Subject: Stereo zoom microscope for teaching and inspection

Hello,

We supply college biology rooms and small repair workshops. We need a binocular stereo zoom microscope on its own stand, with a lamp above and a lamp below the sample, each dimmed by itself. We would take 3,000 a year.

Users dissect, sort and inspect. They need an upright view in depth, from 10x or less to at least 30x, without steps and without refocusing. At the lowest power a 20 mm sample must fit in the view. Forceps need 75 mm free between the objective and the work. Samples range from slides and 90 mm dishes to pieces 90 mm tall. It must suit eyes 58 to 70 mm apart, and up to 4 dioptres either way without glasses. The focus mustn't drift.

Bench space is 260 mm wide and 350 mm deep, with everything that sticks out. People carry it between rooms, so 5 kg at most. Students wind knobs hard against the end stops: allow 2 N·m at the focus and 1 N·m at the zoom. The sample area gets wet and is wiped with 70% ethanol.

It has to take what we already stock: 30.5 mm eyepieces, M48 x 0.75 auxiliary lenses, 95 mm stage plates 5 mm thick, and 4.5 V, 500 mA adapters with a 5.5 x 2.1 mm plug.

We are aiming at 300 euros each, ex works. You build small optical instruments, buy in all your glass and have one bench for aligning optics. At our volume, twelve microscopes a day must pass over it.

Regards,
Purchasing

## Design

## What the view and the sample ask for

With 10x eyepieces, an objective zoom of 0.75x to 3.6x gives 7.5x to 36x. A 20 mm field stop then shows 20 / 0.75 = 26.7 mm of the sample. I put the objective's lower end 86 mm above the focus plane.

The moving arm and head weigh about 20 N. The pinion's pitch radius is 5.6 mm, so a hand's 2 N·m at the focus stop puts 2000 / 5.6 = 357 N on the rack.

## The main choices

| Question | Options | Decision |
|---|---|---|
| Depth view | One front lens for both eyes; two small leaning microscopes | Two. One lens would have to span both beams, about 32 mm clear; two need only 12 mm lenses. The price decides it |
| Change of power | Turret of fixed lenses; moving groups | Moving groups. A turret goes in steps |
| Zoom drive | A cam for each channel; one cam for both | One. Two would double the dearest machined piece and need matching |
| Tall samples | One long rack; short rack on a sliding block | Sliding block (sums below) |
| Base | Cast iron; milled plate; cast aluminium | Cast aluminium. Iron adds about 0.8 kg and uses up the mass limit; a 230 x 230 x 30 mm blank weighs 4.3 kg before milling |

## Two channels, one cam

The channels lean 6 degrees each way. At the front lenses, 99 mm from the object, their centres are 2 x 99 x sin 6° = 20.7 mm apart, which leaves room for two 15 mm threaded cells.

Each channel has two fixed lenses and two moving ones. A 17 mm brass cam stands upright behind them. Its two grooves lift two yokes, and slots in the yokes let the lens carriers spread as they climb their leaning rods. Light springs hold every pin against one wall, so play doesn't reach the image. Equal mitre gears join the cam to a cross shaft with a knob at each end. The full range takes 300 degrees, so no hand has to go round twice.

## Eyes of different people

A prism bends each channel by 45 degrees for a seated user, and a Porro pair turns the image upright. The eyepiece stands 23 mm off the housing's pivot. Swinging both housings 25.5 degrees changes the spacing by 20 mm without changing the light's path length, which sliding the tubes apart would do.

A 10x eyepiece has a focal length of 25 mm, so one dioptre takes 25² / 1000 = 0.63 mm. The diopter ring moves the eyepiece 3.1 mm each way on a helicoid of 8 mm lead.

## Reaching a 90 mm sample

One rack with 90 mm of travel would need a slide 115 mm long, 31 mm more than the 84 mm that 59 mm of travel takes. For flat work its foot would hang 23 mm above the plate, where hands and the lamp must go. Instead the rack moves 59 mm and the whole focus block slides 90.5 mm on a 19 mm pillar. For flat work the arm's foot stays 54 mm above the plate.

At 1 N·m the clamp bolt presses 1 / (0.2 x 0.006) = 830 N. With friction on both sides of the pillar that holds 2 x 0.15 x 830 = 250 N, against about 24 N of weight. A separate collar catches the block if someone slackens the bolt.

## A head that stays up

The weight turns the pinion with 20 N x 5.6 mm = 0.112 N·m. Two 50 N wave washers rub at a mean radius of 6.1 mm: 100 x 6.1 x 0.2 = 0.122 N·m. The greased slide adds an estimated 0.07 N·m. A 10 mm socket spanner on the lock nut under either knob's cap resets the friction. Both knobs sit on flats, as one held by its nut alone would slip at an estimated 0.6 N·m, of the 2 N·m asked for, and shift this setting.

## Light, liquid and stock parts

The lamps are 1 W above and 0.35 W below. With their dimmers they are budgeted at 1.9 W / 4.5 V = 0.42 A. Only glass and stainless steel touch the sample. Spills drip from the rim of the light hole and leave by four 5 mm holes in the bottom plate.

## Materials and processes at 3,000 a year

| Pieces | Material | Process | What it asks |
|---|---|---|---|
| Base, arm, body, cover, housings, lids, zoom frame | Aluminium A380 | Die casting, then machined seats | Even walls, draft, 0.4 mm of stock |
| Lens carriers, yokes, shaft gear | Zinc | Die casting | Bores cast small, then reamed |
| Pillar | Steel 11SMnPb30, chromed | Turning | Thread run-outs |
| Pinion shaft | Steel C45 | Turning, tooth cutting | Room for the cutter |
| Cross shaft | Stainless 303 | Turning | Flats for screws |
| Cells, eye tubes, rings, zoom knobs | Aluminium 6061-T6, black | Turning | Fits in one chucking |
| Focus block | Aluminium 6063-T6 | Extrusion, milling | Dovetail right through |
| Slide, rack, cam | Brass C360 | Milling | Both flanks in one set-up |
| Focus and clamp knobs | ABS | Injection moulding | Even walls, draft |
| Stage clips | Stainless 301 | Stamping | Inside bends of four thicknesses |
| Bottom plate, lamp bracket | Steel DC01 | Laser, bending | Holes clear of bends |

Bought: all lenses and prisms, LEDs, switch, socket, potentiometers, feet, wave washers, dowels and all screws but the thumb screw.

## One alignment bench sets the order

The zoom works build up on their own frame, so that goes on the bench by itself. The Porro pairs are set afterwards, within the play of their screws. Fixed cells focus on threads, shims correct the focus in mid zoom, and three screws centre each moving lens. Screws and shims replace some tight tolerances on the castings.

1. Fit switch, socket, pillar and dimmers to the base; close it with the bottom plate and feet.
2. Add stage plate, clips and safety collar.
3. Join arm, slide, rack and block; set the gib; add pinion, lamp and knobs. Slide this on the pillar and cap it.
4. Align the zoom frame, screw it into the body, and add cross shaft and knobs.
5. Close the head with the cover, which carries the prism housings and eyepieces; add the objective cover and nose ring.
6. Drop the head into the arm's 72 mm ring and tighten its thumb screw.

## Check against the brief

| Target | Verdict |
|---|---|
| Upright view in depth; two lamps, each dimmed by itself | View met: two channels with Porro pairs. Dimming missed: each lamp has its own board and potentiometer, but the circuit that sets the current has still to be worked out, for up to 0.31 A above and 0.11 A below. The boards in the model don't carry it |
| 10x or less to 30x, without steps | Met: 7.5x to 36x |
| In focus through the zoom | To be tested; the lens layout is first-order only, so a ray trace with the real lenses comes first |
| 20 mm in view | Met: 26.7 mm |
| 75 mm free under the objective | Met: 86 mm. The lamp behind hangs lower, about 50 mm above the focus plane |
| 90 mm dishes and slides | Met: 95 mm plate, two clips |
| 90 mm tall samples | Met: focus reaches 101 mm above the plate |
| Eyes 58 to 70 mm apart | Met: 53 to 73 mm at the eyepiece rims |
| 4 dioptres either way | Met: 3.1 / 0.63 = 4.9. At the highest setting only 4.3 mm of the eyepiece's sleeve is still guided in its tube |
| No drift | To be tested; the washers alone hold with only 9% in hand, which an auxiliary lens of 0.18 kg uses up, so the nuts' setting must be worked out with one on |
| 260 x 350 mm | Met: about 230 x 309 mm, head facing forward, which leaves 41 mm behind the clamp knob, or 52 mm behind the socket, for the adapter's plug |
| 5 kg | To be weighed: 4.56 kg budgeted. The longer bottom plate takes 0.26 kg of it; lengthening the casting too would make about 4.8 kg |
| 2 N·m at the focus stop | To be tested on both knobs. The pinion teeth see about 213 MPa, and C45 yields at about 340; the brass rack's see about 133, which calls for half-hard stock. Each knob sits on flats 5 mm wide and 19 mm long, which press up to 3 x 2000 / (2 x 2.5² x 19) = 25 MPa on ABS that yields at about 40. That holds only if the bore bears all along, but it is drafted and bears mainly at its middle. On less than 12 mm it yields, so each hub first needs a metal insert with the flats |
| 1 N·m at the zoom stop | To be tested; it hangs on screw points bearing on flats, and the pressure there has still to be worked out |
| Water and ethanol | Plate and clips met; repeated wiping of the paint and the ABS knobs to be tested. Ethanol can craze the lamps' acrylic lenses, which need a shield or another material |
| Auxiliary lenses, plates, adapter | Fits met: M48 x 0.75 thread behind the nose ring, 95.4 mm plate seat 4.9 mm below the base's top, 5.5 x 2.1 mm socket. The budgeted 0.42 A of 0.5 A has to be confirmed with the dimmer circuit |
| Stock eyepieces | To be tested: the bore is 30.5 mm, but their field stops should lie 15.5 mm below the shoulder; the buyer must be asked for one to measure |
| 3,000 a year over one bench | To be tested: alignment time, at twelve a day |
| 300 euros | Not costed. Small lenses, one cam and one carrier tool for all four moving lenses serve it |

Weak spots that stay open:
- At the top of the focus stroke only 28.5 mm of the dovetail is engaged. Its tilt under load must be worked out, and the block made taller if that is too much.
- The edge of the view is darker, with an estimated 40% of the centre's light at full power. Whether that will do is a question for the buyer.
- Covers keep most dust out, but no window closes the nose, and nothing seals against liquid. The nose needs a window, and the lower LED and the boards a drip cover.
The stand must not tip when someone leans on the eyepieces. These reach up to 130 mm ahead of the optical axis, 101 mm past the front feet under the casting. So the bottom plate runs on to 134 mm and carries two stick-on feet that bear up to 131.5 mm, and with the head facing forward a press straight down can't tip the stand. Turned sideways, the eyepieces pass the feet by 26 mm or more, so the head in its ring and the block on its pillar need stops against turning that aren't in the model yet. 100 N there bends the plate with up to 100 x 72 = 7200 N·mm, or 7200 / (220 x 2² / 6) = 49 MPa, which DC01 takes, as it yields at 140 or more. A push or pull at a slant is still to be tested.

design.py (build123d, millimetres) builds the pieces and their assembly, and ends with product, the parts list, where each made piece names the folder of its shop programs. Its other words: bodies: what moves as one, the first standing still; joins: how the copies of a body hold; joints: a tree, each at 0 in the pose drawn; stops: copies that meet at the end of a range; couples: gears, screws, belts and cables; followers: pushed along until they touch; springs: their two ends; cables: drawn only; order: each copy with the way it comes from, and how far; show: about six seconds of the product at work; pushed: stays until it is moved on; limbs: a latch, tab or flap that bends as part of its piece; carries: the load of its use; yearly: how many are made in a year; spec: the ratings, loads, sizes and flows of such a product. Part 1 of 3:

FILE: design.py
"""Binocular stereo zoom microscope (Greenough, 0.75x to 3.6x) on a pillar stand with two LED lamps."""
from functools import cache
from math import acos, atan, cos, degrees, hypot, log, pi, radians, sin, sqrt, tan

from build123d import *


CUT, KEEP = Mode.SUBTRACT, Mode.INTERSECT
UP, DOWN, FRONT, BACK, RIGHT, LEFT = (0, 0, 1), (0, 0, -1), (0, -1, 0), (0, 1, 0), (1, 0, 0), (-1, 0, 0)
SIDES = (1, -1)  # right, left
COARSE = {2: 0.4, 2.5: 0.45, 3: 0.5, 4: 0.7, 5: 0.8, 6: 1, 8: 1.25, 12: 1.75}
STOCK = 0.4  # left on cast faces that are machined
PLAY, TIGHT = 0.04, 0.04  # running and press fits, taken on the shaft
PIN_TIGHT = 0.02  # holes for bought dowels are reamed so much under size
WAVE_T, PIVOT_WAVE_T = 0.5, 0.8  # a wave washer is a flat ring of its fitted height


def polar(r, angle, about=(0, 0)):
    return about[0] + r * cos(radians(angle)), about[1] + r * sin(radians(angle))


def spot(place, x=0, y=0, z=0):
    return tuple((place * Pos(x, y, z)).position)


def way(place, direction=UP):
    return tuple((place * Pos(direction)).position - place.position)


def facing(at, direction):
    return Plane(at, z_dir=direction).location


# Base: its origin is under the optical axis, on its rim
FOOT_D, FOOT_H, BOTTOM_T = 19, 5, 2
BASE_Z, BASE_H, BASE_WALL, BASE_DRAFT = FOOT_H + BOTTOM_T, 30, 3, 2
BASE_FRONT, BASE_REAR, BASE_CORNER = -68, 162, 24
BASE_SIDE = (118, -39), (97, 62), (63, 155)  # front corner, middle of the side, rear corner
CROWN_R, CROWN_Z, CROWN_TILT, BASE_EDGE = 380, 33.4, 3, 4  # the top falls to the front corners on a leaning arc
FEET = [(s * x, y) for x, y in ((94, -29), (52, 133)) for s in SIDES]
APRON_W, APRON_FRONT, APRON_CORNER = 220, -134, 15  # the bottom plate runs on below the eyepieces, so that a lean on them doesn't tip the stand
FRONT_FEET = [(s * 94, -122) for s in SIDES]
STAGE_D, STAGE_T, STAGE_EDGE, LIGHT_D = 95, 4.9, 0.4, 70  # 95 mm stereo stage plate, of 5 mm glass ground matt
TIP_Y, TIP_SINK = 36.5, 1.3  # behind this line the ledge is sunk, so that the plate tips up when its rear edge is pressed
DRAIN_D, DRAINS = 5, [polar(LIGHT_D / 2, a) for a in range(45, 360, 90)]  # under the light hole's rim
DISH_D, DISH_SINK, LOCK_Z, LOCK_L, LOCK_TIP = 116, 0.5, 26.8, 10, (2, 1.5)
CLIP_AT, CLIP_SPLAY, POST_D, POST_H, PLUG_D, PLUG_L = (33, 70), 6, 8.5, 2.5, 7.5, 9
CLIP_T, CLIP_W, CLIP_TIP_W, CLIP_R, CLIP_FREE, CLIP_SWINGS = 0.5, 9, 6.5, 2, 5, ((-87, 135), (-87, 187))
CLIP_RUN = (6, 12), (7, -16), (56.5, 30), (3, 0)  # each straight, and the bend upward after it
SWITCH_AT, SWITCH_HOLE, ROCKER_THROW = (51, 107), (13, 19.2), 24
ROCKER_W, ROCKER_HEELS, TRUNNION_D, TRUNNION_X = 10, ((7.7, 1), (-7.5, -0.8)), 2, 6.4  # its rear and front heel stop on ledges in the case
SWITCH_FLOOR, STEM_W, STEM_L, PLUNGER_D, PLUNGER_L = -10, 4.4, 6.5, 2.8, 3.5  # heights from the rocker's pivot
CLICK_SEAT, CLICK_WIRE, CLICK_FREE, CLICK_RATE = 1.8, 0.4, 8, 2.7  # the plunger's spring, in the rocker's stem
BLADE_Z, BLADE_T, BLADE_W, BLADE_H, BLADE_REACH, BLADE_WAIST, BLADE_TILT = -8.6, 0.5, 4.4, 3.8, 5.5, 3, 10  # the contact blade
CORD_AT, CORD_HOLE, CORD_D = (-28, 84), 7, 3.4
JACK_Z, VOLTS = 13.5, 4.5
DIMMER_AT, DIMMER_TURN, WHEEL_D, WHEEL_T, WHEEL_HUB, WHEEL_Z, SLOT = (80.5, 61), 15, 34, 3.4, 5.8, 11.8, (24, 4.6)
BOARD_X, BOARD_W, BOARD_T, BOARD_Z, BOARD_HOLES = (-32, 8), 52, 1.6, 3, [(2, 22), (2, -22)]
BOARD_PADS, PAD_PITCH = {"J1": (-27, 16), "J2": (-27, 0), "J3": (-27, -16)}, 4.2  # supply in, supply on, lamp
POT_H, POT_SHAFT, POT_FLAT, POT_LUGS = 6.8, 6, 1.5, [(-0.5, 4.4), (-0.5, -4.4)]  # 9 mm potentiometer with a D shaft
STAR_D, STAR_T, LED_H, STAR_HOLES = 20, 1.6, 4.1, [(0, 8), (0, -8)]  # LED star

# Pillar: heights from the top of the base
PILLAR_Y, PILLAR_D, PILLAR_H, PILLAR_TIP, PILLAR_STUD = 128, 19, 183.5, (16, 8), 26
FLANGE_D, FLANGE_H, FLANGE_FLOOR, PAD_T = 29, 10.5, 3, 6
CAP_D, CAP_H, CAP_STUD, COLLAR_D, COLLAR_H = 21.5, 3, 11, 33, 12
CLAMP_KNOB = dict(d=38, lobes=6, scoop=(9, 3), hub=7, height=23, screw=30, head=15.5)
COLLAR_KNOB = dict(d=28, lobes=4, scoop=(9, 4.5), hub=4, height=13.5, screw=20, head=7.5)
BOLT_TIP = 4, 1.5  # brass, which spares the pillar's chrome

# Holder arm and head: their origin is on the optical axis, where the head rests on the ring
HEAD_Z = BASE_Z + 182.5
RING_D, RING_H, SEAT_D, SEAT_PLAY = 85, 20, 72, 0.1
ARM_W, ARM_FRONT, ARM_BACK, ARM_TOP, ARM_FOOT, ARM_WALL = 31, 74, 96.5, -10, -94, 3.5
ARCH = (42.5, -18), (62, -26), (ARM_FRONT, -48)
ARM_PAD = 14.7  # half the width over the lamp's pivot faces
DOVE_ROOT, DOVE_T, DOVE_ANGLE, DOVE_PLAY, DOVE_SCREWS = 19, 5.5, 60, 0.02, (-20, -81)  # the gib is set to leave only the grease film
GIB_T, GIB_GAP, GIB_Y, GIB_SCREWS = 2.4, 0.3, 3.1, (9, -11, -31, -51)  # on the left flank; heights from the pinion
RACK_W, RACK_SINK, RACK_TEETH, RACK_SCREWS = 8, 1, range(-27, 4), (-13.8, -89.5)  # gaps counted from the pinion
MODULE, TEETH, BACKLASH = 0.7, 16, 0.08
PITCH_R, RACK_Y = MODULE * TEETH / 2, 105
PINION_Y, PINION_Z = RACK_Y + PITCH_R, -25
FOCUS, STOP_AT, STOP_DOG, STOP_PROUD, STOP_SINK = (-4, 55), (7, -72), (2.5, 2), 1.5, 1.7  # stroke; the stop screw's x and z, its point and its slot
THUMB_Z, THUMB_D, THUMB_L, GROOVE_D = -10, 11.5, 10.5, 69.5
THUMB_PRELOAD = SEAT_PLAY / 2 + 0.09  # tightened past first touch, the screw takes up the seat's play and springs the ring

# Focus block: its origin is on the pillar's axis, level with the pinion
BLOCK_W, BLOCK_Y, BLOCK_Z, BLOCK_R, CLAMP_Z = 32, (ARM_BACK + 0.5 - PILLAR_Y, 18), (-56, 14.5), 8, -20
SHAFT_D, BUSH_D, BUSH_L, BUSH_RIM = 8, 13, 10, 1.5
KNOB_X = BLOCK_W / 2 + BUSH_RIM + 1.6 + WAVE_T
KNOB_D, KNOB_END_D, KNOB_RIM, KNOB_L, FLUTES = 50, 44.5, 3, 36.5, 18
KNOB_HUB, KNOB_WELL, FLATS, DISC_D, DISC_T = 20, 26, 6.2, 30, 1.5
NUT_Z, NUT_AF = KNOB_HUB + 1.6, 10

# Upper lamp: its origin is in the middle of its face, z along its axis
LAMP_AT, LAMP_TILT, LAMP_SWING = (50.7, -89), 25, (-15.5, 2)
BEZEL_D, BEZEL_H, LAMP_THREAD, LAMP_FLOOR, LAMP_HEAD = 40, 9.5, 34, 16, (33, 39)
SHEET_T, LAMP_SPACER, BRACKET_WEB = 1.2, 2, -17.3
BRACKET_W = 2 * (ARM_PAD + LAMP_SPACER + SHEET_T)
CHEEK = (BRACKET_WEB, 21), (23, 21), (40, 31.5), (13, 69), (BRACKET_WEB + 3, 49.5), (BRACKET_WEB, 49.5)
LAMP_PIVOT, LAMP_CORD, LAMP_SCREW_Z = (10.5, 58.5), (3, 28), 36  # the screw has a pan head, as the sheet is too thin to countersink

# Head
BODY_W, BODY_L, BODY_H, BODY_R, BODY_WALL, FLOOR_T = 90, 100, 30, 9, 2.5, 3
CORNERS = [(s * 37.5, y) for y in (-42, 42) for s in SIDES]  # cover screws
ROOF_AT, ROOF_SLOPE, FACET_T = (-12, 73), 20, 4
NOSE_D, NOSE_BORE, NOSE_THREAD, NOSE_CONE, NOSE_END, TIP_D, TIP_Z = 68, 63, 66, -48, -59.7, 53, -62
AUX_THREAD = 48  # M48 x 0.75 for auxiliary lenses
NOSE_LOCK_Z = -3.5  # two set screws lock the objective cover on its thread
ZOOM_Y, ZOOM_Z, ZOOM_SHAFT, ZOOM_SWEEP = 21.5, 16, 6, 300
INDEX_D, INDEX_SEAT, INDEX_X, INDEX_L, INDEX_SPIGOT, INDEX_DEPTH = 27, 27.2, 44.3, 9.5, 12, 6
DIAL_D, GRIP_D, DIAL_L, ZOOM_KNOB_L, SET_Z = 29, 30.5, 10.5, 21, 6
DIAL_X, MARKS = INDEX_X + INDEX_L + WAVE_T, (0.75, 1, 1.5, 2, 2.5, 3, 3.6)
GEAR_M, GEAR_TEETH, GEAR_FRONT, GEAR_BACK, HUB_D, HUB_L = 0.6, 20, 3.9, 7, 12, 6
SHAFT_SEAT, STOP_COLLAR_D, STOP_COLLAR_L = INDEX_X - INDEX_DEPTH - 0.05, 14, 7  # collar and clip hold the shaft between its bushes
STOP_Z, STOP_HEAD, LUG_X, LUG_DROP = SHAFT_SEAT - STOP_COLLAR_L / 2, 5.5, -36.5, 8.8  # the head of the collar's screw meets a lug

# Optics: s is measured from the object along a channel
WORKING, LEAN, ZOOM, POSE = 86, 6, (0.75, 3.6), 2.5
LENSES = {"Front lens": (25, 12, 5.5), "Variator lens": (-9, 10, 3.8), "Compensator lens": (19, 10, 4.5), "Rear lens": (-23, 12, 5.5)}  # focal length, diameter, clear radius
LENS_T, LENS_N = 3, 1.62  # edge and mean index; a doublet is drawn as one glass
FRONT_S, REAR_S, PRISM_S, PRISM, PIVOT_T, GLASS_N = 99, 157, 163.4, 14, 39.2, 1.517  # GLASS_N: the prisms' refractive index
BEND_S = PRISM_S + 1.207 * PRISM
ROLL = degrees(atan(tan(radians(LEAN)) * sin(radians(45))))  # bending a leaning channel turns its image by so much
CELL_THREAD, CELL_Z, CELL_NOTCH = 15, (-4.5, 2.2), (1.5, 0.6)  # the fixed lenses are focused on this thread
FLOAT_D, FLOAT_Z, FLOAT_ROOM, CENTRING = 11.6, (-2.1, 1.7), 0.25, (80, -25, -130)  # the moving lenses are centred by screws at these angles
FLOAT_SHIM = 10, 12, 0.1  # under each moving lens's cell, picked so that its channel holds focus in mid zoom
LEDGE_Z = FLOAT_Z[0] - FLOAT_SHIM[2]
MOUNT_W, MOUNT_H, MOUNT_ARCH, MOUNT_SCREW, PRISM_FIT = 28, 8, (16.6, 4.3), 11.3, PRISM + 0.15
ROD_D, ROD_L, ROD_FIT, MAIN_ROD, FORK_ROD, YOKE_ROD, KEY_ROD = 4, 60, 4.03, polar(12, 50), (0, -12), 5.5, -7.5  # rods and cam run in damping grease
SHELF_LOW, SHELF_HIGH, FRAME_R, FRAME_WALL, EAR_Z = (-53, -48), (3.3, 8), 27, (-19.5, -16), 5.5
EARS = [polar(36.5, a) for a in (0, 180, 270)]
CAM_D, CAM_PATH, CAM_STUB, PIN_D, PIN_PLAY, CLIP_SEAT = 17, 7.7, 5, 3, 0.1, -52.2
GROOVE_SINK = 0.3  # the grooves' round bottoms lie so much deeper, clear of the followers' tips
CARRIER_D, CARRIER_H, SLEEVE_D, GUIDE_REACH, DRIVE_X = 17, 6, 6, 12.5, -2.5  # each guide reaches so far toward the other group
YOKE_W, YOKE_H, YOKE_Y, YOKE_NOSE, PRESSED = 28, 8, (8.8, 11.8), 12.6, (-1, 1)  # the springs press the variator down and the compensator up
SPRING_D, SPRING_WIRE, SPRING_FREE = 7.5, 0.5, 42  # the coil is a tube of its outer size

# Prism housing: its origin is on its pivot, under its floor
PORRO, PORRO_TURN, PORRO_H, SEAT_Z, SEAT_T = 16, -23, (14.8, 15.5), 15.7, 2  # the upper and the lower prism's heights
PORRO_CROSS = PORRO_TURN - 90 + ROLL / 2  # crossed so far off square, the pair turns the image level again
ELBOW = polar(PORRO, PORRO_TURN)
TUBE_AT = polar(PORRO, PORRO_CROSS, ELBOW)
DRUM_AT, DRUM_R, DRUM_H, LOBE_R, LID_T = (12.3, -7), 29, 34, 19.3, 3
LID_SCREWS = [polar(25.4, a, DRUM_AT) for a in (-29, 127, 199)]
SEAT_SCREWS = [(27, -2), (-2.6, -14.8)]
PIVOT_D, PIVOT_THREAD, PIVOT_BOSS, SHIM_T, SWING, SWING_PIN, SWING_SINK = 20, 18, 4, 0.5, 25.5, 19, 1.7
TUBE_D, TUBE_THREAD, TUBE_STUB, DIOPTER = 32.5, 27, 4, 3.1
HELICOID, HELICOID_CORE, HELICOID_LEAD, HELICOID_STARTS = 34.5, 33, 8, 4  # a square thread
RING_Z, RING_STEPS, RING_SEAT, RING_SCREW = 21.5, ((39, 34), (36.5, 40), (34.5, 46.5)), 37, (23.5, -132)
EYE_FIT, EYE_D, EYE_H, EYE_L, EYE_LENS, FIELD = 30.5, 34.5, 18, 20, 25, 20  # 30.5 mm stereo eyepiece, 10x/20
EYE_STACK, STOP_FACE = (15.5, 10.5, 4.5, 0.5), -15.5  # eye lens, spacer and field lens lie between these heights

# From the rear lens to the field stop, with the glass counted as air
IMAGE = PRISM_S - REAR_S + PRISM / 2 + PIVOT_T + DRUM_H + LID_T + RING_STEPS[2][1] + STOP_FACE + (1.707 * PRISM + 4 * PORRO) / GLASS_N


def lens_form(focal, clear):
    """The sag of both faces that gives this focal length, and the gap between the principal planes."""
    radius = 2 * (LENS_N - 1) * focal
    for _ in range(6):
        sag = radius * (1 - sqrt(1 - (clear / radius) ** 2))
        bend = (LENS_N - 1) * (LENS_T + 2 * sag) / (LENS_N * radius)
        radius = (LENS_N - 1) * focal * (2 - bend)
    return sag, LENS_T + 2 * sag - 2 * focal * bend


def zoom_groups(power):
    """Where the middles of variator and compensator stand (s) to give this power with the image on the field stop."""
    (f1, h1), (f2, h2), (f3, h3), (f4, h4) = [(focal, lens_form(focal, clear)[1]) for focal, _, clear in LENSES.values()]
    near, far = FRONT_S - h1 / 2, IMAGE - h4 / 2
    first, last = 1 / (1 / f1 - 1 / near), 1 / (1 / far - 1 / f4)
    k, span = power * near * last / (first * far), REAR_S - FRONT_S - h1 / 2 - h2 - h3 - h4 / 2 + last - first
    gap = (span + sqrt(span**2 - 4 * (span * (f2 + f3) + (k - 1) ** 2 * f2 * f3 / k))) / 2
    variator = FRONT_S + (h1 + h2) / 2 + first - ((k - 1) * gap + span) / (k - 1 - k * gap / f2)
    return variator, variator + gap + (h2 + h3) / 2


def zoom_angle(power):
    return ZOOM_SWEEP * log(power / POSE) / log(ZOOM[1] / ZOOM[0])


def zoom_power(angle):
    return POSE * (ZOOM[1] / ZOOM[0]) ** (angle / ZOOM_SWEEP)


def yoke_z(group, power):
    """The yoke's height, with the carriers' pins on the side of its slots that the springs press them to."""
    return TIP_Z - WORKING + zoom_groups(power)[group] * cos(radians(LEAN)) - DRIVE_X * sin(radians(LEAN)) - PRESSED[group] * PIN_PLAY / 2


def channel(side):
    return Pos(0, 0, TIP_Z - WORKING) * Rot(0, side * LEAN, 0)


def facet(side):
    return channel(side) * Pos(0, 0, BEND_S) * Rot(45, 0, 0) * Pos(0, 0, PIVOT_T - SHIM_T)


def dimmer(side):
    return Pos(side * DIMMER_AT[0], DIMMER_AT[1]) * Rot(0, 0, 90 - side * (90 - DIMMER_TURN))


LAMP = Pos(0, *LAMP_AT) * Rot(-LAMP_TILT, 0, 0)
JACK = facing((0, BASE_REAR - JACK_Z * tan(radians(BASE_DRAFT)), JACK_Z), way(Rot(BASE_DRAFT, 0, 0), BACK))


# Features
def spin(*points, mode=Mode.ADD):
    """Revolves a half section of (diameter, z) points about z."""
    with BuildSketch(Plane.XZ) as section:
        Polygon(*[(d / 2, z) for d, z in points], align=None)
    revolve(section.sketch, Axis.Z, mode=mode)


def boss(d, start, end, at=((0, 0),), taper=0, mode=Mode.ADD, on=Plane.XY):
    """Round bosses or holes, d across at start."""
    with BuildSketch(on.offset(start)) as rounds:
        with Locations(*at):
            Circle(d / 2)
    extrude(rounds.sketch, end - start, taper=taper, mode=mode)


def block(x, y, z, mode=Mode.ADD):
    with Locations((min(x), min(y), min(z))):
        Box(*(abs(b - a) for a, b in (x, y, z)), align=Align.MIN, mode=mode)


def section(points, plane, start, end, mode=Mode.ADD):
    """Extrudes a polygon square to its plane."""
    with BuildSketch(plane.offset(start)) as outline:
        Polygon(*points, align=None)
    extrude(outline.sketch, end - start, dir=plane.z_dir, mode=mode)


def knurl(d, start, end, count):
    with BuildSketch(Plane.XY.offset(start)) as grooves:
        with PolarLocations(d / 2, count):
            Rectangle(0.35, 0.35, rotation=45)
    extrude(grooves.sketch, end - start, mode=CUT)


def drilled(at, along, d, depth, **more):
    return dict(at=tuple(at), along=tuple(along), d=d, depth=depth, **more)


def reamed(at, along, d, depth):
    return drilled(at, along, round(d - 0.2, 1), depth, ream=d)


def tapped(at, along, size, length, pitch=None):
    pitch = pitch or COARSE[size]
    return drilled(at, along, round(size - pitch, 2), length + 2 * pitch, tap=size, tap_depth=length, pitch=pitch)


def drill(holes):
    """Holes end in the drill's point; threads are plain at their major diameter."""
    for hole in holes:
        d, depth = hole.get("ream", hole["d"]), hole["depth"]
        with Locations(facing(hole["at"], hole["along"])):
            Cylinder(d / 2, depth, align=(Align.CENTER, Align.CENTER, Align.MIN), mode=CUT)
            if "tap" in hole:
                Cylinder(hole["tap"] / 2, hole["tap_depth"], align=(Align.CENTER, Align.CENTER, Align.MIN), mode=CUT)
            if "countersink" in hole:
                Cone(hole["countersink"] / 2, 0, hole["countersink"] / 2, align=(Align.CENTER, Align.CENTER, Align.MIN), mode=CUT)
            with Locations((0, 0, depth)):
                Cone(hole["d"] / 2, 0, 0.3 * hole["d"], align=(Align.CENTER, Align.CENTER, Align.MIN), mode=CUT)


# Base
BASE_HOLES = [
    *[tapped((x, y, 0), UP, 3, 8) for x, y in FEET],
    *[tapped(spot(dimmer(s), x, y, BOARD_Z + BOARD_T), UP, 3, 8) for s in SIDES for x, y in BOARD_HOLES],
    *[reamed((s * CLIP_AT[0], CLIP_AT[1], BASE_H), DOWN, PLUG_D, 12) for s in SIDES],
    drilled((0, PILLAR_Y, BASE_H), DOWN, 12.2, 8),
    drilled((*CORD_AT, BASE_H), DOWN, CORD_HOLE, 5),
    tapped((0, -STAGE_D / 2 - LOCK_L + 1, LOCK_Z), BACK, 4, LOCK_L + 0.5),
    drilled(spot(JACK), way(JACK, DOWN), 8.2, 5),
]


def base_outline(inset=0):
    """Four flat arcs, with round corners."""
    front, side, rear = BASE_SIDE
    left = [(-x, y) for x, y in BASE_SIDE]
    with BuildSketch() as plan:
        Rectangle(400, 400)
        for points in (BASE_SIDE, left, (left[0], (0, BASE_FRONT), front), (left[2], (0, BASE_REAR), rear)):
            arc = Edge.make_three_point_arc(*points)
            with Locations(Pos(arc.arc_center) * Rot(0, 0, 180 * (points is BASE_SIDE))):
                Circle(arc.radius - inset, mode=KEEP)
        fillet(plan.vertices(), BASE_CORNER - inset)
    return plan.sketch


@cache
def base_form(inset=0):
    """The outside of the base or, with an inset, the room within it."""
    with BuildPart() as form:
        extrude(base_outline(inset), BASE_H - inset, dir=UP, taper=BASE_DRAFT)
        with Locations(Pos(0, 0, CROWN_Z - CROWN_R) * Rot(CROWN_TILT - 90, 0, 0)):
            Cylinder(CROWN_R - inset, 500, mode=KEEP)
        skirt = [f for f in form.faces() if abs(f.normal_at().Z) < 0.1]
        fillet([e for f in skirt for e in f.edges() if e.bounding_box().min.Z > 5], max(BASE_EDGE - inset, 1.5))
        boss(STAGE_D + 0.4 + 2 * inset, BASE_H - STAGE_T - inset, BASE_H + 1, taper=-BASE_DRAFT, mode=CUT)
    return form.part


@cache
def base_casting():
    with BuildPart() as room:  # bosses and ribs
        add(base_form(BASE_WALL))
        boss(6.5, 0, BASE_H, FEET, -1.5, CUT)
        boss(6, BOARD_Z + BOARD_T, BASE_H, [spot(dimmer(s), *at)[:2] for s in SIDES for at in BOARD_HOLES], -1.5, CUT)
        boss(12.5, BASE_H - PLUG_L, BASE_H, [(s * CLIP_AT[0], CLIP_AT[1]) for s in SIDES], -3, CUT)
        with BuildSketch(Plane.XY.offset(BASE_H / 2)):
            with Locations((0, PILLAR_Y)):
                Circle(18.5)
                for s in SIDES:
                    Polygon((0, -1), (s * 95, 9), (s * 95, 11), (0, 1), align=None)
                    with Locations((s * 12, 0)):
                        Rectangle(2, PILLAR_Y - 45, align=(Align.CENTER, Align.MAX))
        extrude(amount=BASE_H / 2, taper=-1.5, mode=CUT)
        boss(33, BASE_H / 2, BASE_H - PAD_T, [(0, PILLAR_Y)], 2)
        block((-5, 5), (BASE_FRONT, -STAGE_D / 2), (LOCK_Z - 4, BASE_H), CUT)
        with Locations((0, BASE_FRONT, LOCK_Z - 8)):
            Box(15, 28, 20, align=(Align.CENTER, Align.CENTER, Align.MIN), mode=CUT)
    with BuildPart() as base:
        add(base_form())
        add(room.part, mode=CUT)
        spin((0, BASE_H - DISH_SINK), (STAGE_D, BASE_H - DISH_SINK), (2 * DISH_D - STAGE_D, BASE_H + DISH_SINK), (0, BASE_H + DISH_SINK), mode=CUT)
        boss(LIGHT_D, BASE_H - STAGE_T - BASE_WALL, BASE_H, mode=CUT)
        with BuildSketch(Plane.XY.offset(BASE_H - STAGE_T)):
            Circle(STAGE_D / 2 + 0.2)
            split(bisect_by=Plane.XZ.offset(-TIP_Y), keep=Keep.BOTTOM)
        extrude(amount=-TIP_SINK, taper=BASE_DRAFT, mode=CUT)
        with Locations((*SWITCH_AT, BASE_H)):
            Box(*SWITCH_HOLE, 2 * BASE_WALL + 2, mode=CUT)
        for window in base_windows():
            add(window, mode=CUT)
    return base.part


def base_windows(reach=8):
    """The two wheel slots and the lock screw's scoop."""
    with BuildPart() as windows:
        for s in SIDES:
            x, y, z = spot(dimmer(s), WHEEL_D / 2 - 2.5, 0, WHEEL_Z + WHEEL_T / 2)
            with Locations((x + s * reach / 2, y, z)):
                Box(reach + 14, *SLOT)
        boss(9, STAGE_D / 2 + LOCK_L - 1, reach - BASE_FRONT, [(0, LOCK_Z)], -3, on=Plane.XZ)
    return windows.solids()


def make_base():
    with BuildPart() as base:
        add(base_casting())
        drill(BASE_HOLES)
    return base.part


BOTTOM_HOLES = [tapped((x, y, BOTTOM_T), DOWN, 2, 3) for x, y in STAR_HOLES]


def make_bottom_plate():
    with BuildPart() as plate:
        extrude(base_outline(), BOTTOM_T, dir=UP)
        with BuildSketch():
            with Locations((0, APRON_FRONT / 2)):
                RectangleRounded(APRON_W, -APRON_FRONT, APRON_CORNER)
        extrude(amount=BOTTOM_T)
        boss(3.4, 0, BOTTOM_T, FEET, mode=CUT)
        boss(DRAIN_D, 0, BOTTOM_T, DRAINS, mode=CUT)
        drill(BOTTOM_HOLES)
    return plate.part


def make_stage_plate():
    with BuildPart() as plate:
        boss(STAGE_D, 0, STAGE_T)
        chamfer(plate.edges().filter_by(GeomType.CIRCLE), STAGE_EDGE)
    return plate.part


POST_HOLES = [tapped((0, 0, POST_H), DOWN, 5, 7)]


def make_clip_post():
    with BuildPart() as post:
        plug = PLUG_D - PLAY
        spin((0, POST_H), (POST_D, POST_H), (POST_D, 0), (plug, 0), (plug, 0.5 - PLUG_L), (plug - 1, -PLUG_L), (0, -PLUG_L))
        drill(POST_HOLES)
    return post.part


def make_stage_clip():
    """Lies along x from its screw; as made it is bent further, so that it presses on the plate."""
    corners, angle = [(-CLIP_W / 2, CLIP_T / 2), (0, CLIP_T / 2)], 0
    for length, bend in CLIP_RUN:
        corners.append(polar(length, angle, corners[-1]))
        angle += bend
    with BuildPart() as clip:
        with BuildSketch(Plane.XZ):
            with BuildLine():
                FilletPolyline(corners[0], *corners[2:], radius=CLIP_R + CLIP_T / 2)
            trace(line_width=CLIP_T)
        extrude(amount=CLIP_W, both=True)
        with BuildSketch(Plane.XY.offset(-5)):
            Polygon((0, -CLIP_W / 2), (corners[-1][0] + 1, -CLIP_TIP_W / 2), (corners[-1][0] + 1, CLIP_TIP_W / 2), (0, CLIP_W / 2), align=None)
            Circle(CLIP_W / 2)
            Circle(2.6, mode=CUT)
        extrude(amount=10, mode=KEEP)
    return clip.part


def make_dimmer_wheel():
    with BuildPart() as wheel:
        with BuildSketch():
            Circle(WHEEL_D / 2)
            with PolarLocations(WHEEL_D / 2 + 0.3, 48):
                Circle(0.7, mode=CUT)
        extrude(amount=WHEEL_T, taper=1)
        boss(WHEEL_D - 5, 2, WHEEL_T, taper=-3, mode=CUT)
        boss(10, 2, WHEEL_HUB, taper=1)
        with BuildSketch():  # a D bore
            Circle(POT_SHAFT / 2 + 0.02)
            split(bisect_by=Plane.YZ.offset(POT_FLAT), keep=Keep.BOTTOM)
        extrude(amount=WHEEL_HUB, mode=CUT)
    return wheel.part


def make_dimmer_board():
    with BuildPart() as board:
        block(BOARD_X, (-BOARD_W / 2, BOARD_W / 2), (0, BOARD_T))
        boss(3.2, 0, BOARD_T, BOARD_HOLES, mode=CUT)
        boss(2, 0, BOARD_T, POT_LUGS, mode=CUT)
    return board.part


# Pillar
PILLAR_HOLES = [tapped((0, 0, PILLAR_H), DOWN, 8, CAP_STUD + 3)]


def make_pillar():
    with BuildPart() as pillar:
        d, foot, end = PILLAR_D - PLAY, FLANGE_FLOOR, FLANGE_FLOOR - PILLAR_STUD
        spin((0, PILLAR_H), (PILLAR_TIP[0], PILLAR_H), (d, PILLAR_H - PILLAR_TIP[1]), (d, foot + 0.5), (d - 1, foot), (12, foot), (12, end + 1.2), (9.6, end), (0, end))
        drill(PILLAR_HOLES)
    return pillar.part


def make_pillar_flange():
    with BuildPart() as flange:
        spin((12.2, 0), (FLANGE_D, 0), (FLANGE_D, FLANGE_H - 0.8), (FLANGE_D - 1.6, FLANGE_H), (PILLAR_D, FLANGE_H), (PILLAR_D, FLANGE_FLOOR), (12.2, FLANGE_FLOOR))
    return flange.part


def make_pillar_cap():
    with BuildPart() as cap:
        spin((0, CAP_H), (CAP_D - 0.8, CAP_H), (CAP_D, CAP_H - 0.4), (CAP_D, 0), (6.3, 0), (6.3, -2), (8, -2), (8, 1 - CAP_STUD), (6, -CAP_STUD), (0, -CAP_STUD))
        knurl(CAP_D, 0, CAP_H, 60)
    return cap.part


COLLAR_HOLES = [tapped((0, COLLAR_D / 2, COLLAR_H / 2), FRONT, 6, 10)]


def make_safety_collar():
    with BuildPart() as collar:
        boss(COLLAR_D, 0, COLLAR_H)
        boss(PILLAR_D, 0, COLLAR_H, mode=CUT)
        chamfer(collar.edges().filter_by(GeomType.CIRCLE), 0.6)
        drill(COLLAR_HOLES)
    return collar.part


def make_lobed_knob(d, lobes, scoop, hub, height, screw, head):
    """Moulded over the head of an M6 bolt; its origin is where the bolt comes out."""
    def star(inset):
        with BuildSketch() as outline:
            Circle(d / 2)
            with PolarLocations(d / 2 + scoop[0] - scoop[1], lobes, 180 / lobes):
                Circle(scoop[0], mode=CUT)
            fillet(outline.vertices(), 3)
        return scale(outline.sketch, 1 - 2 * inset / d, about=(0, 0, 0), mode=Mode.PRIVATE)

    with BuildPart() as knob:
        loft([Pos(0, 0, hub) * star(0), Pos(0, 0, height + 1) * star(0.5)], ruled=True)
        with Locations((0, 0, height - 1.6 * d)):
            Sphere(1.6 * d, mode=KEEP)
        loft([Pos(0, 0, hub) * star(2.3), Pos(0, 0, height - 4.5) * star(2.7)], ruled=True, mode=CUT)  # hollow underneath
        spin((0, 0), (12, 0), (12.3, head - 2.5), (14.6, head - 2.5), (15, height - 3), (0, height - 3))
        with Locations((0, 0, head)):
            add(make_screw("hex", 6, screw, BOLT_TIP), mode=CUT)
    return knob.part


# Focus
DOVE_FLARE = DOVE_T / tan(radians(DOVE_ANGLE))
DOVE_BACK = ARM_BACK + DOVE_T
AXLE_Y = PINION_Y - PILLAR_Y
GIB_X = -DOVE_ROOT / 2 - GIB_Y * DOVE_FLARE / DOVE_T + GIB_GAP  # its back, level with its screws
GIB_HOLES = [drilled((GIB_X - 1, GIB_Y, z), RIGHT, 2.6, 1.3) for z in GIB_SCREWS]  # the screws' tips stand in these
BLOCK_HOLES = [tapped((0, BLOCK_Y[1], CLAMP_Z), FRONT, 6, 11), *[tapped((-BLOCK_W / 2, ARM_BACK + GIB_Y - PILLAR_Y, z), RIGHT, 2.5, 6.5) for z in GIB_SCREWS]]
STOP_SLOT, STOP_SLOT_W = [STOP_AT[1] - PINION_Z + end for end in FOCUS], STOP_DOG[0] + 0.3
SLIDE_FLANKS = DOVE_ROOT / 2 - DOVE_PLAY / 2, DOVE_ROOT / 2 - GIB_GAP - GIB_T - DOVE_PLAY / 2  # right and left, at the root
GIB_SECTION = [(inset - DOVE_ROOT / 2 - y * DOVE_FLARE / DOVE_T, y) for inset, y in ((GIB_GAP, 0.7), (GIB_GAP + GIB_T, 0.7), (GIB_GAP + GIB_T, DOVE_T - 0.1), (GIB_GAP, DOVE_T - 0.1))]


def dovetail(right=DOVE_ROOT / 2, left=DOVE_ROOT / 2):
    return [(right, 0), (right + DOVE_FLARE, DOVE_T), (-left - DOVE_FLARE, DOVE_T), (-left, 0)]


def make_focus_block():
    (low, high), floor = BLOCK_Z, DOVE_BACK - PILLAR_Y
    with BuildPart() as body:
        block((-BLOCK_W / 2, BLOCK_W / 2), BLOCK_Y, BLOCK_Z)
        fillet(body.edges().filter_by(Axis.Z).group_by(Axis.Y)[-1], BLOCK_R)
        boss(PILLAR_D, low, high, mode=CUT)
        boss(BUSH_D, -20, 20, [(AXLE_Y, 0)], mode=CUT, on=Plane.YZ)
        section([(x, y + ARM_BACK - PILLAR_Y) for x, y in dovetail()], Plane.XY, low, high, CUT)
        block((-RACK_W / 2 - 0.5, RACK_W / 2 + 0.5), (floor, floor + 4.3), BLOCK_Z, CUT)
        with BuildSketch(Plane.XZ.offset(-floor)):  # the stop screw's slot
            with Locations((STOP_AT[0], sum(STOP_SLOT) / 2)):
                SlotOverall(FOCUS[1] - FOCUS[0] + STOP_DOG[0], STOP_SLOT_W, rotation=90)
        extrude(amount=-STOP_SINK, mode=CUT)
        drill(BLOCK_HOLES)
    return body.part


def make_gib():
    with BuildPart() as gib:
        section(GIB_SECTION, Plane.XY, BLOCK_Z[0] + 0.5, BLOCK_Z[1] - 0.5)
        drill(GIB_HOLES)
    return gib.part


SLIDE_HOLES = [
    *[drilled((0, DOVE_T - RACK_SINK, z), FRONT, 3.4, 6, countersink=6.9) for z in DOVE_SCREWS],
    *[tapped((0, DOVE_T, z), FRONT, 2.5, 7) for z in RACK_SCREWS],
    tapped((STOP_AT[0], DOVE_T, STOP_AT[1]), FRONT, 4, 7),
]


def make_dovetail_slide():
    with BuildPart() as slide:
        section(dovetail(*SLIDE_FLANKS), Plane.XY, ARM_FOOT, ARM_TOP)
        block((-RACK_W / 2 - 0.05, RACK_W / 2 + 0.05), (DOVE_T - RACK_SINK, DOVE_T), (ARM_FOOT, ARM_TOP), CUT)
        drill(SLIDE_HOLES)
    return slide.part


RACK_BACK = DOVE_BACK - RACK_SINK - RACK_Y
RACK_GAPS = [PINION_Z + k * pi * MODULE for k in RACK_TEETH]
RACK_HOLES = [drilled((0, MODULE, z), FRONT, 2.9, 6, countersink=5.8) for z in RACK_SCREWS]


def make_rack():
    """Its origin is on its pitch line."""
    half, slope = pi * MODULE / 4 + BACKLASH / 4, tan(radians(20))
    with BuildPart() as rack:
        block((-RACK_W / 2, RACK_W / 2), (RACK_BACK, MODULE), (ARM_FOOT, ARM_TOP))
        with BuildSketch(Plane.YZ):
            with Locations(*[(0, z) for z in RACK_GAPS]):
                Polygon(*[(y, s * (half + y * slope)) for s, y in ((-1, -1.25 * MODULE), (-1, MODULE), (1, MODULE), (1, -1.25 * MODULE))], align=None)
        extrude(amount=RACK_W, both=True, mode=CUT)
        drill(RACK_HOLES)
    return rack.part


PINION_HALF, FLATS_Z, PINION_END = 5.8, (KNOB_X - 1, KNOB_X + KNOB_HUB - 1), KNOB_X + KNOB_HUB + 10


def make_pinion_shaft():
    base, root, tip = PITCH_R * cos(radians(20)), PITCH_R - 1.25 * MODULE, PITCH_R + MODULE
    unwound = lambda r: degrees(tan(acos(base / r)) - acos(base / r))
    half = lambda r: degrees((pi * MODULE - BACKLASH) / 4 / PITCH_R) + unwound(PITCH_R) - unwound(max(r, base))
    with BuildPart() as shaft:
        d = SHAFT_D - PLAY
        spin((0, 0), (d, 0), (d, FLATS_Z[1]), (6, FLATS_Z[1]), (6, PINION_END - 0.7), (4.6, PINION_END), (0, PINION_END))
        for s in SIDES:
            block((s * FLATS / 2, s * 5), (-5, 5), FLATS_Z, CUT)
        mirror(about=Plane.XY)
        with BuildSketch() as tooth:
            with BuildLine():
                for s in SIDES:
                    ThreePointArc(*[polar(r, s * half(r)) for r in (base, PITCH_R + 0.2, tip)])
                Polyline(polar(base, half(base)), (0, 0), polar(base, -half(base)))
                ThreePointArc(polar(tip, half(tip)), (tip, 0), polar(tip, -half(tip)))
            make_face()
        with BuildSketch() as wheel:
            Circle(root)
            with PolarLocations(0, TEETH):
                add(tooth.sketch)
        extrude(wheel.sketch, PINION_HALF, both=True)
    return shaft.part


def make_pinion_bush():
    with BuildPart() as bush:
        d = BUSH_D + TIGHT
        spin((SHAFT_D, BUSH_RIM), (16, BUSH_RIM), (16, 0), (d, 0), (d, 0.8 - BUSH_L), (d - 0.6, -BUSH_L), (SHAFT_D, -BUSH_L))
    return bush.part


def make_focus_knob():
    """Sits on the pinion shaft's flats; the lock nut in its well sets the friction."""
    wall, ring, floor = 2.2, KNOB_L - 3, KNOB_HUB - 2.5
    with BuildPart() as knob:
        for z, d in ((KNOB_RIM, KNOB_D), (ring, KNOB_END_D)):
            with BuildSketch(Plane.XY.offset(z)):
                Circle(d / 2)
                with PolarLocations(0.62 * d, FLUTES):
                    Circle(0.138 * d, mode=CUT)
        loft(ruled=True)
        boss(KNOB_END_D - 2.5, ring, KNOB_L, taper=3)
        fillet(knob.edges().sort_by(Axis.Z)[-1], 1.5)
        # hollow from behind, with a hub, and a well for the nut
        spin((KNOB_D - 2 * wall - 2, KNOB_RIM), (KNOB_END_D - 2 * wall - 2, ring), (KNOB_WELL + 2 * wall + 0.6, ring), (KNOB_WELL + 2 * wall - 1, floor), (14.5, floor), (14.2, KNOB_RIM), mode=CUT)
        boss(14.2, KNOB_RIM, 0, taper=1)
        spin((0, KNOB_HUB), (KNOB_WELL - 1, KNOB_HUB), (KNOB_WELL, KNOB_L - 4.5), (KNOB_WELL, KNOB_L - DISC_T), (DISC_D + 0.2, KNOB_L - DISC_T), (DISC_D + 0.2, KNOB_L), (0, KNOB_L), mode=CUT)
        with BuildSketch(Plane.XY.offset(KNOB_HUB / 2)):
            Circle(SHAFT_D / 2 + 0.03)
            Rectangle(FLATS + 0.1, 10, mode=KEEP)
        extrude(amount=KNOB_HUB / 2, both=True, taper=-0.6, mode=CUT)
        block((DISC_D / 2 - 1, DISC_D / 2 + 1.2), (-1.5, 1.5), (KNOB_L - DISC_T - 0.5, KNOB_L), CUT)  # a notch to lever the cap off
    return knob.part


def make_knob_cap():
    with BuildPart() as cap:
        d = KNOB_WELL + 0.2
        spin((0, DISC_T), (DISC_D, DISC_T), (DISC_D, 0), (d, 0), (d, -2.4), (d - 0.8, -3), (d - 2.6, -3), (d - 2.8, 0), (0, 0))
        knurl(d, -3, 0, 60)
    return cap.part


PIVOT_YZ = spot(LAMP, 0, *LAMP_PIVOT)[1:]
ARM_HOLES = [
    tapped((-RING_D / 2, 0, THUMB_Z), RIGHT, 4, 8.5),
    *[tapped((s * ARM_PAD, *PIVOT_YZ), (-s, 0, 0), 4, 7) for s in SIDES],
    *[tapped((0, ARM_BACK, z), FRONT, 3, 8) for z in DOVE_SCREWS],
    drilled((STOP_AT[0], ARM_BACK, STOP_AT[1]), FRONT, 4.5, 24),
    drilled((8.5, ARM_FRONT, -80.5), BACK, 2.5, 5),
]


def arm_arch():
    with BuildPart() as arch:
        with BuildSketch(Plane.YZ):
            with BuildLine():
                ThreePointArc(*ARCH)
                Polyline(ARCH[2], (ARM_FRONT + 0.5, ARM_FOOT), (ARM_FRONT + 0.5, ARM_FOOT - 1), (ARCH[0][0], ARM_FOOT - 1), ARCH[0])
            make_face()
        extrude(amount=ARM_W, both=True)
    return arch.part


def arm_pockets():
    """The arm is hollow from below."""
    with BuildPart() as pockets:
        with BuildSketch(Plane.XY.offset(ARM_FOOT)):
            for front, back in ((SEAT_D / 2 - 4, ARM_FRONT - 1), (ARM_FRONT + 3, ARM_BACK - 4.5)):
                with Locations((0, (front + back) / 2)):
                    RectangleRounded(ARM_W - 2 * ARM_WALL + 1, back - front, 3)
        extrude(amount=-ARM_FOOT, taper=0.9)
        boss(SEAT_D + 6, -RING_H - 1, 0, taper=-2, mode=CUT)
        block((-20, 20), (0, ARCH[0][0]), (ARM_FOOT, -RING_H - 1), CUT)
        section([(30, -ARM_WALL + 1), (RING_D / 2, -ARM_WALL + 1), (ARM_BACK, ARM_TOP - ARM_WALL), (ARM_BACK, 1), (30, 1)], Plane.YZ, -20, 20, CUT)
    return pockets.part


@cache
def arm_casting():
    with BuildPart() as arm:
        with BuildSketch(Plane.XY.offset(-RING_H)) as web:
            with Locations((0, (RING_D / 2 - 4 + ARM_BACK + 1.2) / 2)):
                RectangleRounded(ARM_W, ARM_BACK + 1.2 - RING_D / 2 + 4, 1)
        extrude(amount=RING_H + STOCK, taper=1)
        extrude(web.sketch, ARM_FOOT + RING_H, taper=0.6)
        section([(RING_D / 2, STOCK), (RING_D / 2 + 0.5, 0), (ARM_BACK + 2, ARM_TOP), (ARM_BACK + 2, 1), (RING_D / 2, 1)], Plane.YZ, -20, 20, CUT)
        add(arm_arch(), mode=CUT)
        block((-20, 20), (30, ARCH[0][0] + 0.1), (ARM_FOOT, -RING_H), CUT)
        boss(RING_D, -RING_H, STOCK, taper=1)
        add(arm_pockets(), mode=CUT)
        boss(SEAT_D - 0.6, -RING_H, STOCK, taper=1, mode=CUT)
    return arm.part


def make_holder_arm():
    with BuildPart() as arm:
        add(arm_casting())
        block((-50, 50), (-50, ARM_BACK), (ARM_FOOT, 0), KEEP)
        boss(SEAT_D, -RING_H, 0, mode=CUT)
        for s in SIDES:
            boss(10, s * ARM_PAD, s * ARM_W, [PIVOT_YZ], mode=CUT, on=Plane.YZ)
        drill(ARM_HOLES)
    return arm.part


THUMB_SHANK = 44 - GROOVE_D / 2


def make_thumb_screw():
    with BuildPart() as screw:
        spin((0, THUMB_L), (THUMB_D - 1.2, THUMB_L), (THUMB_D, THUMB_L - 0.6), (THUMB_D, 0.6), (THUMB_D - 1.2, 0), (3, 0), (3, -1.2), (4, -1.2), (4, 0.6 - THUMB_SHANK), (2.8, -THUMB_SHANK), (0, -THUMB_SHANK))
        knurl(THUMB_D, 0, THUMB_L, 36)
    return screw.part


# Upper lamp
def make_lamp_bracket():
    with BuildPart() as bracket:
        with BuildSketch():
            with Locations((0, BRACKET_WEB + 50)):
                RectangleRounded(BRACKET_W, 100, 2 * SHEET_T)
                RectangleRounded(BRACKET_W - 2 * SHEET_T, 100 - 2 * SHEET_T, SHEET_T, mode=CUT)
        extrude(amount=80)
        section(CHEEK, Plane.YZ, -20, 20, KEEP)
        boss(4.2, -20, 20, [LAMP_PIVOT], mode=CUT, on=Plane.YZ)
        boss(CORD_HOLE, -20, 0, [LAMP_CORD], mode=CUT, on=Plane.YZ)
        boss(2.9, 0, 20, [(0, LAMP_SCREW_Z)], mode=CUT, on=Plane.XZ)
    return bracket.part


SINK_D, SINK_FLAT, SINK_NECK = -2 * (BRACKET_WEB + SHEET_T), 6.5, 12
LAMP_HOLES = [
    *[tapped((x, y, LAMP_FLOOR), UP, 2, 4) for x, y in STAR_HOLES],
    drilled((-8.8, 0, LAMP_FLOOR), UP, 3, 8),
    tapped((0, -SINK_D / 2, LAMP_SCREW_Z), BACK, 2.5, 7),
]


def make_lamp_housing():
    low, high = LAMP_HEAD
    with BuildPart() as lamp:
        spin((0, LAMP_FLOOR), (21, LAMP_FLOOR), (21, 3.5), (LAMP_THREAD - 1.4, 3.5), (LAMP_THREAD, 4.2), (LAMP_THREAD, BEZEL_H - 1.5), (LAMP_THREAD - 1.4, BEZEL_H - 1.5), (LAMP_THREAD - 1.4, BEZEL_H),
             (36, BEZEL_H), (24, 23), (SINK_NECK, 23), (SINK_NECK, low), (SINK_D, low), (SINK_D, high), (0, high))
        block((-20, 20), (SINK_FLAT, 20), LAMP_HEAD, CUT)
        drill(LAMP_HOLES)
    return lamp.part


def make_lamp_bezel():
    with BuildPart() as bezel:
        spin((21.5, 0), (BEZEL_D - 1.4, 0), (BEZEL_D, 0.7), (BEZEL_D, BEZEL_H - 0.7), (BEZEL_D - 1.4, BEZEL_H), (LAMP_THREAD, BEZEL_H), (LAMP_THREAD, 3.5), (LAMP_THREAD + 0.2, 3.5), (LAMP_THREAD + 0.2, 2), (21.5, 2))
    return bezel.part


# Head
BODY_HOLES = [*[tapped((x, y, EAR_Z), DOWN, 2.5, 6.5) for x, y in EARS], *[drilled((x, y, BODY_H), DOWN, 3.4, 6) for x, y in CORNERS]]

BUSH_HOLE = reamed((INDEX_X, ZOOM_Y, ZOOM_Z), LEFT, INDEX_SPIGOT, 2 * INDEX_X + 2)
LAND_T = 4


def body_room(inset, scoop):
    with BuildSketch() as plan:
        RectangleRounded(BODY_W - 2 * inset, BODY_L - 2 * inset, BODY_R - inset)
        for x, y in CORNERS:
            with Locations((x * (1 + (8 - scoop) / abs(x)), y * (1 + (8 - scoop) / abs(y)))):
                RectangleRounded(16, 16, scoop, mode=CUT)
    return plan.sketch


@cache
def body_casting():
    lug = (STOP_HEAD / 2 - LUG_DROP * sin(radians(180 - ZOOM_SWEEP / 2))) / -cos(radians(180 - ZOOM_SWEEP / 2))
    with BuildPart() as body:
        with BuildSketch(Plane.XY.offset(BODY_H + STOCK)):
            RectangleRounded(BODY_W, BODY_L, BODY_R)
        extrude(amount=-BODY_H - 2 * STOCK, taper=1)
        extrude(Pos(0, 0, BODY_H + STOCK) * body_room(BODY_WALL, 5.5), BODY_H + STOCK - FLOOR_T, dir=DOWN, taper=1.2, mode=CUT)
        boss(7, -STOCK, BODY_H - LAND_T, CORNERS, 1, CUT)
        boss(8, FLOOR_T, EAR_Z + STOCK, EARS, 3)
        for s in SIDES:
            with BuildSketch(Plane.XY.offset(FLOOR_T)):
                with Locations((s * (BODY_W / 2 - 3.8), ZOOM_Y)):
                    Rectangle(5, 19)
            extrude(amount=ZOOM_Z + 6, taper=1)
        with BuildSketch(Plane.XY.offset(ZOOM_Z - LUG_DROP)):
            with Locations((LUG_X, ZOOM_Y)):
                Rectangle(7, 2 * lug)
        extrude(amount=FLOOR_T + LUG_DROP - ZOOM_Z, taper=-2)
        boss(NOSE_THREAD + 1, -STOCK, -6 - STOCK, taper=1.5)
        boss(NOSE_BORE - 1.8, -6 - STOCK, FLOOR_T, taper=-1.5, mode=CUT)
    return body.part


def body_spigot():
    """All that the lathe leaves."""
    with BuildPart() as spigot:
        spin((56, -6), (NOSE_THREAD - 1.4, -6), (NOSE_THREAD, -5.3), (NOSE_THREAD, -1.5), (NOSE_THREAD - 1.4, -1.5), (NOSE_THREAD - 1.4, 0), (132, 0), (132, BODY_H), (56, BODY_H))
    return spigot.part


def make_body():
    with BuildPart() as body:
        add(body_casting())
        add(body_spigot(), mode=KEEP)
        for s in SIDES:
            boss(INDEX_SEAT, s * INDEX_X, s * 50, [(ZOOM_Y, ZOOM_Z)], mode=CUT, on=Plane.YZ)
        boss(10, EAR_Z, EAR_Z + STOCK, EARS, mode=CUT)
        drill([*BODY_HOLES, BUSH_HOLE])
    return body.part


COVER_HOLES = [tapped((x, y, BODY_H), UP, 3, 7) for x, y in CORNERS]
FACET_HOLES = {s: [reamed(spot(facet(s)), way(facet(s), DOWN), PIVOT_D, FACET_T + 1.5), reamed(spot(facet(s), 0, -SWING_PIN), way(facet(s), DOWN), 3 - PIN_TIGHT, FACET_T + 1.5)] for s in SIDES}


@cache
def cover_form(inset=0, facets=STOCK):
    with BuildPart() as form:
        with BuildSketch(Plane.XY.offset(BODY_H - STOCK)):
            RectangleRounded(BODY_W - 2 * inset, BODY_L - 2 * inset, BODY_R - inset)
        extrude(amount=70, taper=1)
        split(bisect_by=Plane(Pos(0, *ROOF_AT) * Rot(-ROOF_SLOPE, 0, 0) * Pos(0, 0, -inset)), keep=Keep.BOTTOM)
        fillet(form.faces().sort_by(Axis.Z)[-1].edges(), 7.5 - inset)
        for s in SIDES:
            split(bisect_by=Plane(facet(s) * Pos(0, 0, facets)), keep=Keep.BOTTOM)
    return form.part


@cache
def cover_casting():
    with BuildPart() as room:  # corner ribs
        add(cover_form(BODY_WALL, -FACET_T))
        with BuildSketch(Plane.XY.offset(BODY_H - STOCK)):
            for at in CORNERS:
                SlotCenterPoint(Vector(at) * 1.1, at, 6)
        extrude(amount=30, taper=-0.7, mode=CUT)
    with BuildPart() as cover:
        add(cover_form())
        add(room.part, mode=CUT)
    return cover.part


def make_cover():
    with BuildPart() as cover:
        add(cover_casting())
        split(bisect_by=Plane.XY.offset(BODY_H))
        for s in SIDES:
            split(bisect_by=Plane(facet(s)), keep=Keep.BOTTOM)
            drill(FACET_HOLES[s])
        drill(COVER_HOLES)
    return cover.part


NOSE_HOLES = [tapped((0, s * SEAT_D / 2, NOSE_LOCK_Z), (0, -s, 0), 2.5, 4.5) for s in SIDES]


def make_objective_cover():
    with BuildPart() as nose:
        d = SEAT_D - SEAT_PLAY
        spin((d - 1, 0), (d, -0.5), (d, THUMB_Z + 2.5), (GROOVE_D, THUMB_Z + 2.5), (GROOVE_D, THUMB_Z - 2.5), (d, THUMB_Z - 2.5), (d, -RING_H - 0.5), (NOSE_D, -RING_H - 3), (NOSE_D, NOSE_CONE), (TIP_D, NOSE_END),
             (AUX_THREAD, NOSE_END), (AUX_THREAD, -55.5), (52, -55.5), (NOSE_BORE, NOSE_CONE), (NOSE_BORE, -8.5), (NOSE_THREAD + 0.2, -8.5), (NOSE_THREAD + 0.2, -6.5), (NOSE_THREAD, -6.5), (NOSE_THREAD, 0))
        drill(NOSE_HOLES)
    return nose.part


def make_nose_ring():
    with BuildPart() as ring:
        top = NOSE_END - TIP_Z
        spin((44, 0), (TIP_D, 0), (TIP_D, top - 0.6), (TIP_D - 3, top - 0.6), (TIP_D - 3, top), (AUX_THREAD - 1, top), (AUX_THREAD - 1, top + 1.2), (AUX_THREAD, top + 1.2), (AUX_THREAD, top + 3.5), (AUX_THREAD - 1, top + 4), (44, top + 4))
        knurl(TIP_D, 0, top, 120)
    return ring.part


def on_shelf(side, x, y, z):
    """Where the channel's line through x, y passes the height z."""
    lean = radians(LEAN)
    return spot(channel(side), side * x, y, (z - TIP_Z + WORKING + x * sin(lean)) / cos(lean))


MOUNTS = [Pos(on_shelf(s, 0, 0, SHELF_HIGH[1])) * Rot(0, 0, 90 - 90 * s) for s in SIDES]
FRAME_ENDS = (SHELF_HIGH[1] + 1, DOWN, ROD_D), (SHELF_LOW[0] - 1, UP, ROD_D - PIN_TIGHT)  # the rods pass the upper shelf and press into the lower
FRAME_HOLES = [
    *[reamed(on_shelf(s, *at, z), way(channel(s), to), rod, 9) for z, to, rod in FRAME_ENDS for s in SIDES for at in (MAIN_ROD, FORK_ROD)],
    *[reamed((0, y, z), to, rod, 8) for z, to, rod in FRAME_ENDS for y in (YOKE_ROD, KEY_ROD)],
    *[tapped(on_shelf(s, 0, 0, z), way(channel(s), to), CELL_THREAD, 7.5, 0.5) for z, to, _ in FRAME_ENDS for s in SIDES],
    *[tapped(spot(mount, s * MOUNT_SCREW), DOWN, 2.5, 6) for mount in MOUNTS for s in SIDES],
    *[drilled((0, FRAME_WALL[0], z), BACK, 8, 4.5) for z in (yoke_z(0, ZOOM[1]), SHELF_HIGH[0] - 5.5)],  # for the key of the inner centring screws
    reamed((0, ZOOM_Y, SHELF_HIGH[1]), DOWN, CAM_D, 7),
    reamed((0, ZOOM_Y, SHELF_LOW[1]), DOWN, CAM_STUB, 7),
    *[drilled((x, y, SHELF_HIGH[1]), DOWN, 2.9, 6) for x, y in EARS],
]
FRAME_WINDOW = (FRAME_WALL[1], SHELF_LOW[1]), (50, SHELF_LOW[1] - 1.2), (50, SHELF_HIGH[0] + 1.2), (FRAME_WALL[1], SHELF_HIGH[0])


@cache
def frame_casting():
    (low, _), (under, top), wall = SHELF_LOW, SHELF_HIGH, FRAME_WALL[0]
    with BuildPart() as frame:
        boss(2 * FRAME_R, low, under)
        with BuildSketch(Plane.XY.offset(under)) as shelf:
            Polygon((41, 0), (40.5, 4), (10, 34), (-10, 34), (-40.5, 4), (-41, 0), (-40.5, -4), (-5, -41.5), (5, -41.5), (40.5, -4), align=None)
        extrude(amount=top - under + 1)
        section([(wall, low + 0.3), (0, low), (42, low + 0.6), (42, top + 0.2), (0, top + 0.8), (-42, top + 0.2), (-42, under + 0.4), (wall, under)], Plane.YZ, -50, 50, KEEP)
        section(FRAME_WINDOW, Plane.YZ, -50, 50, CUT)
    return frame.part
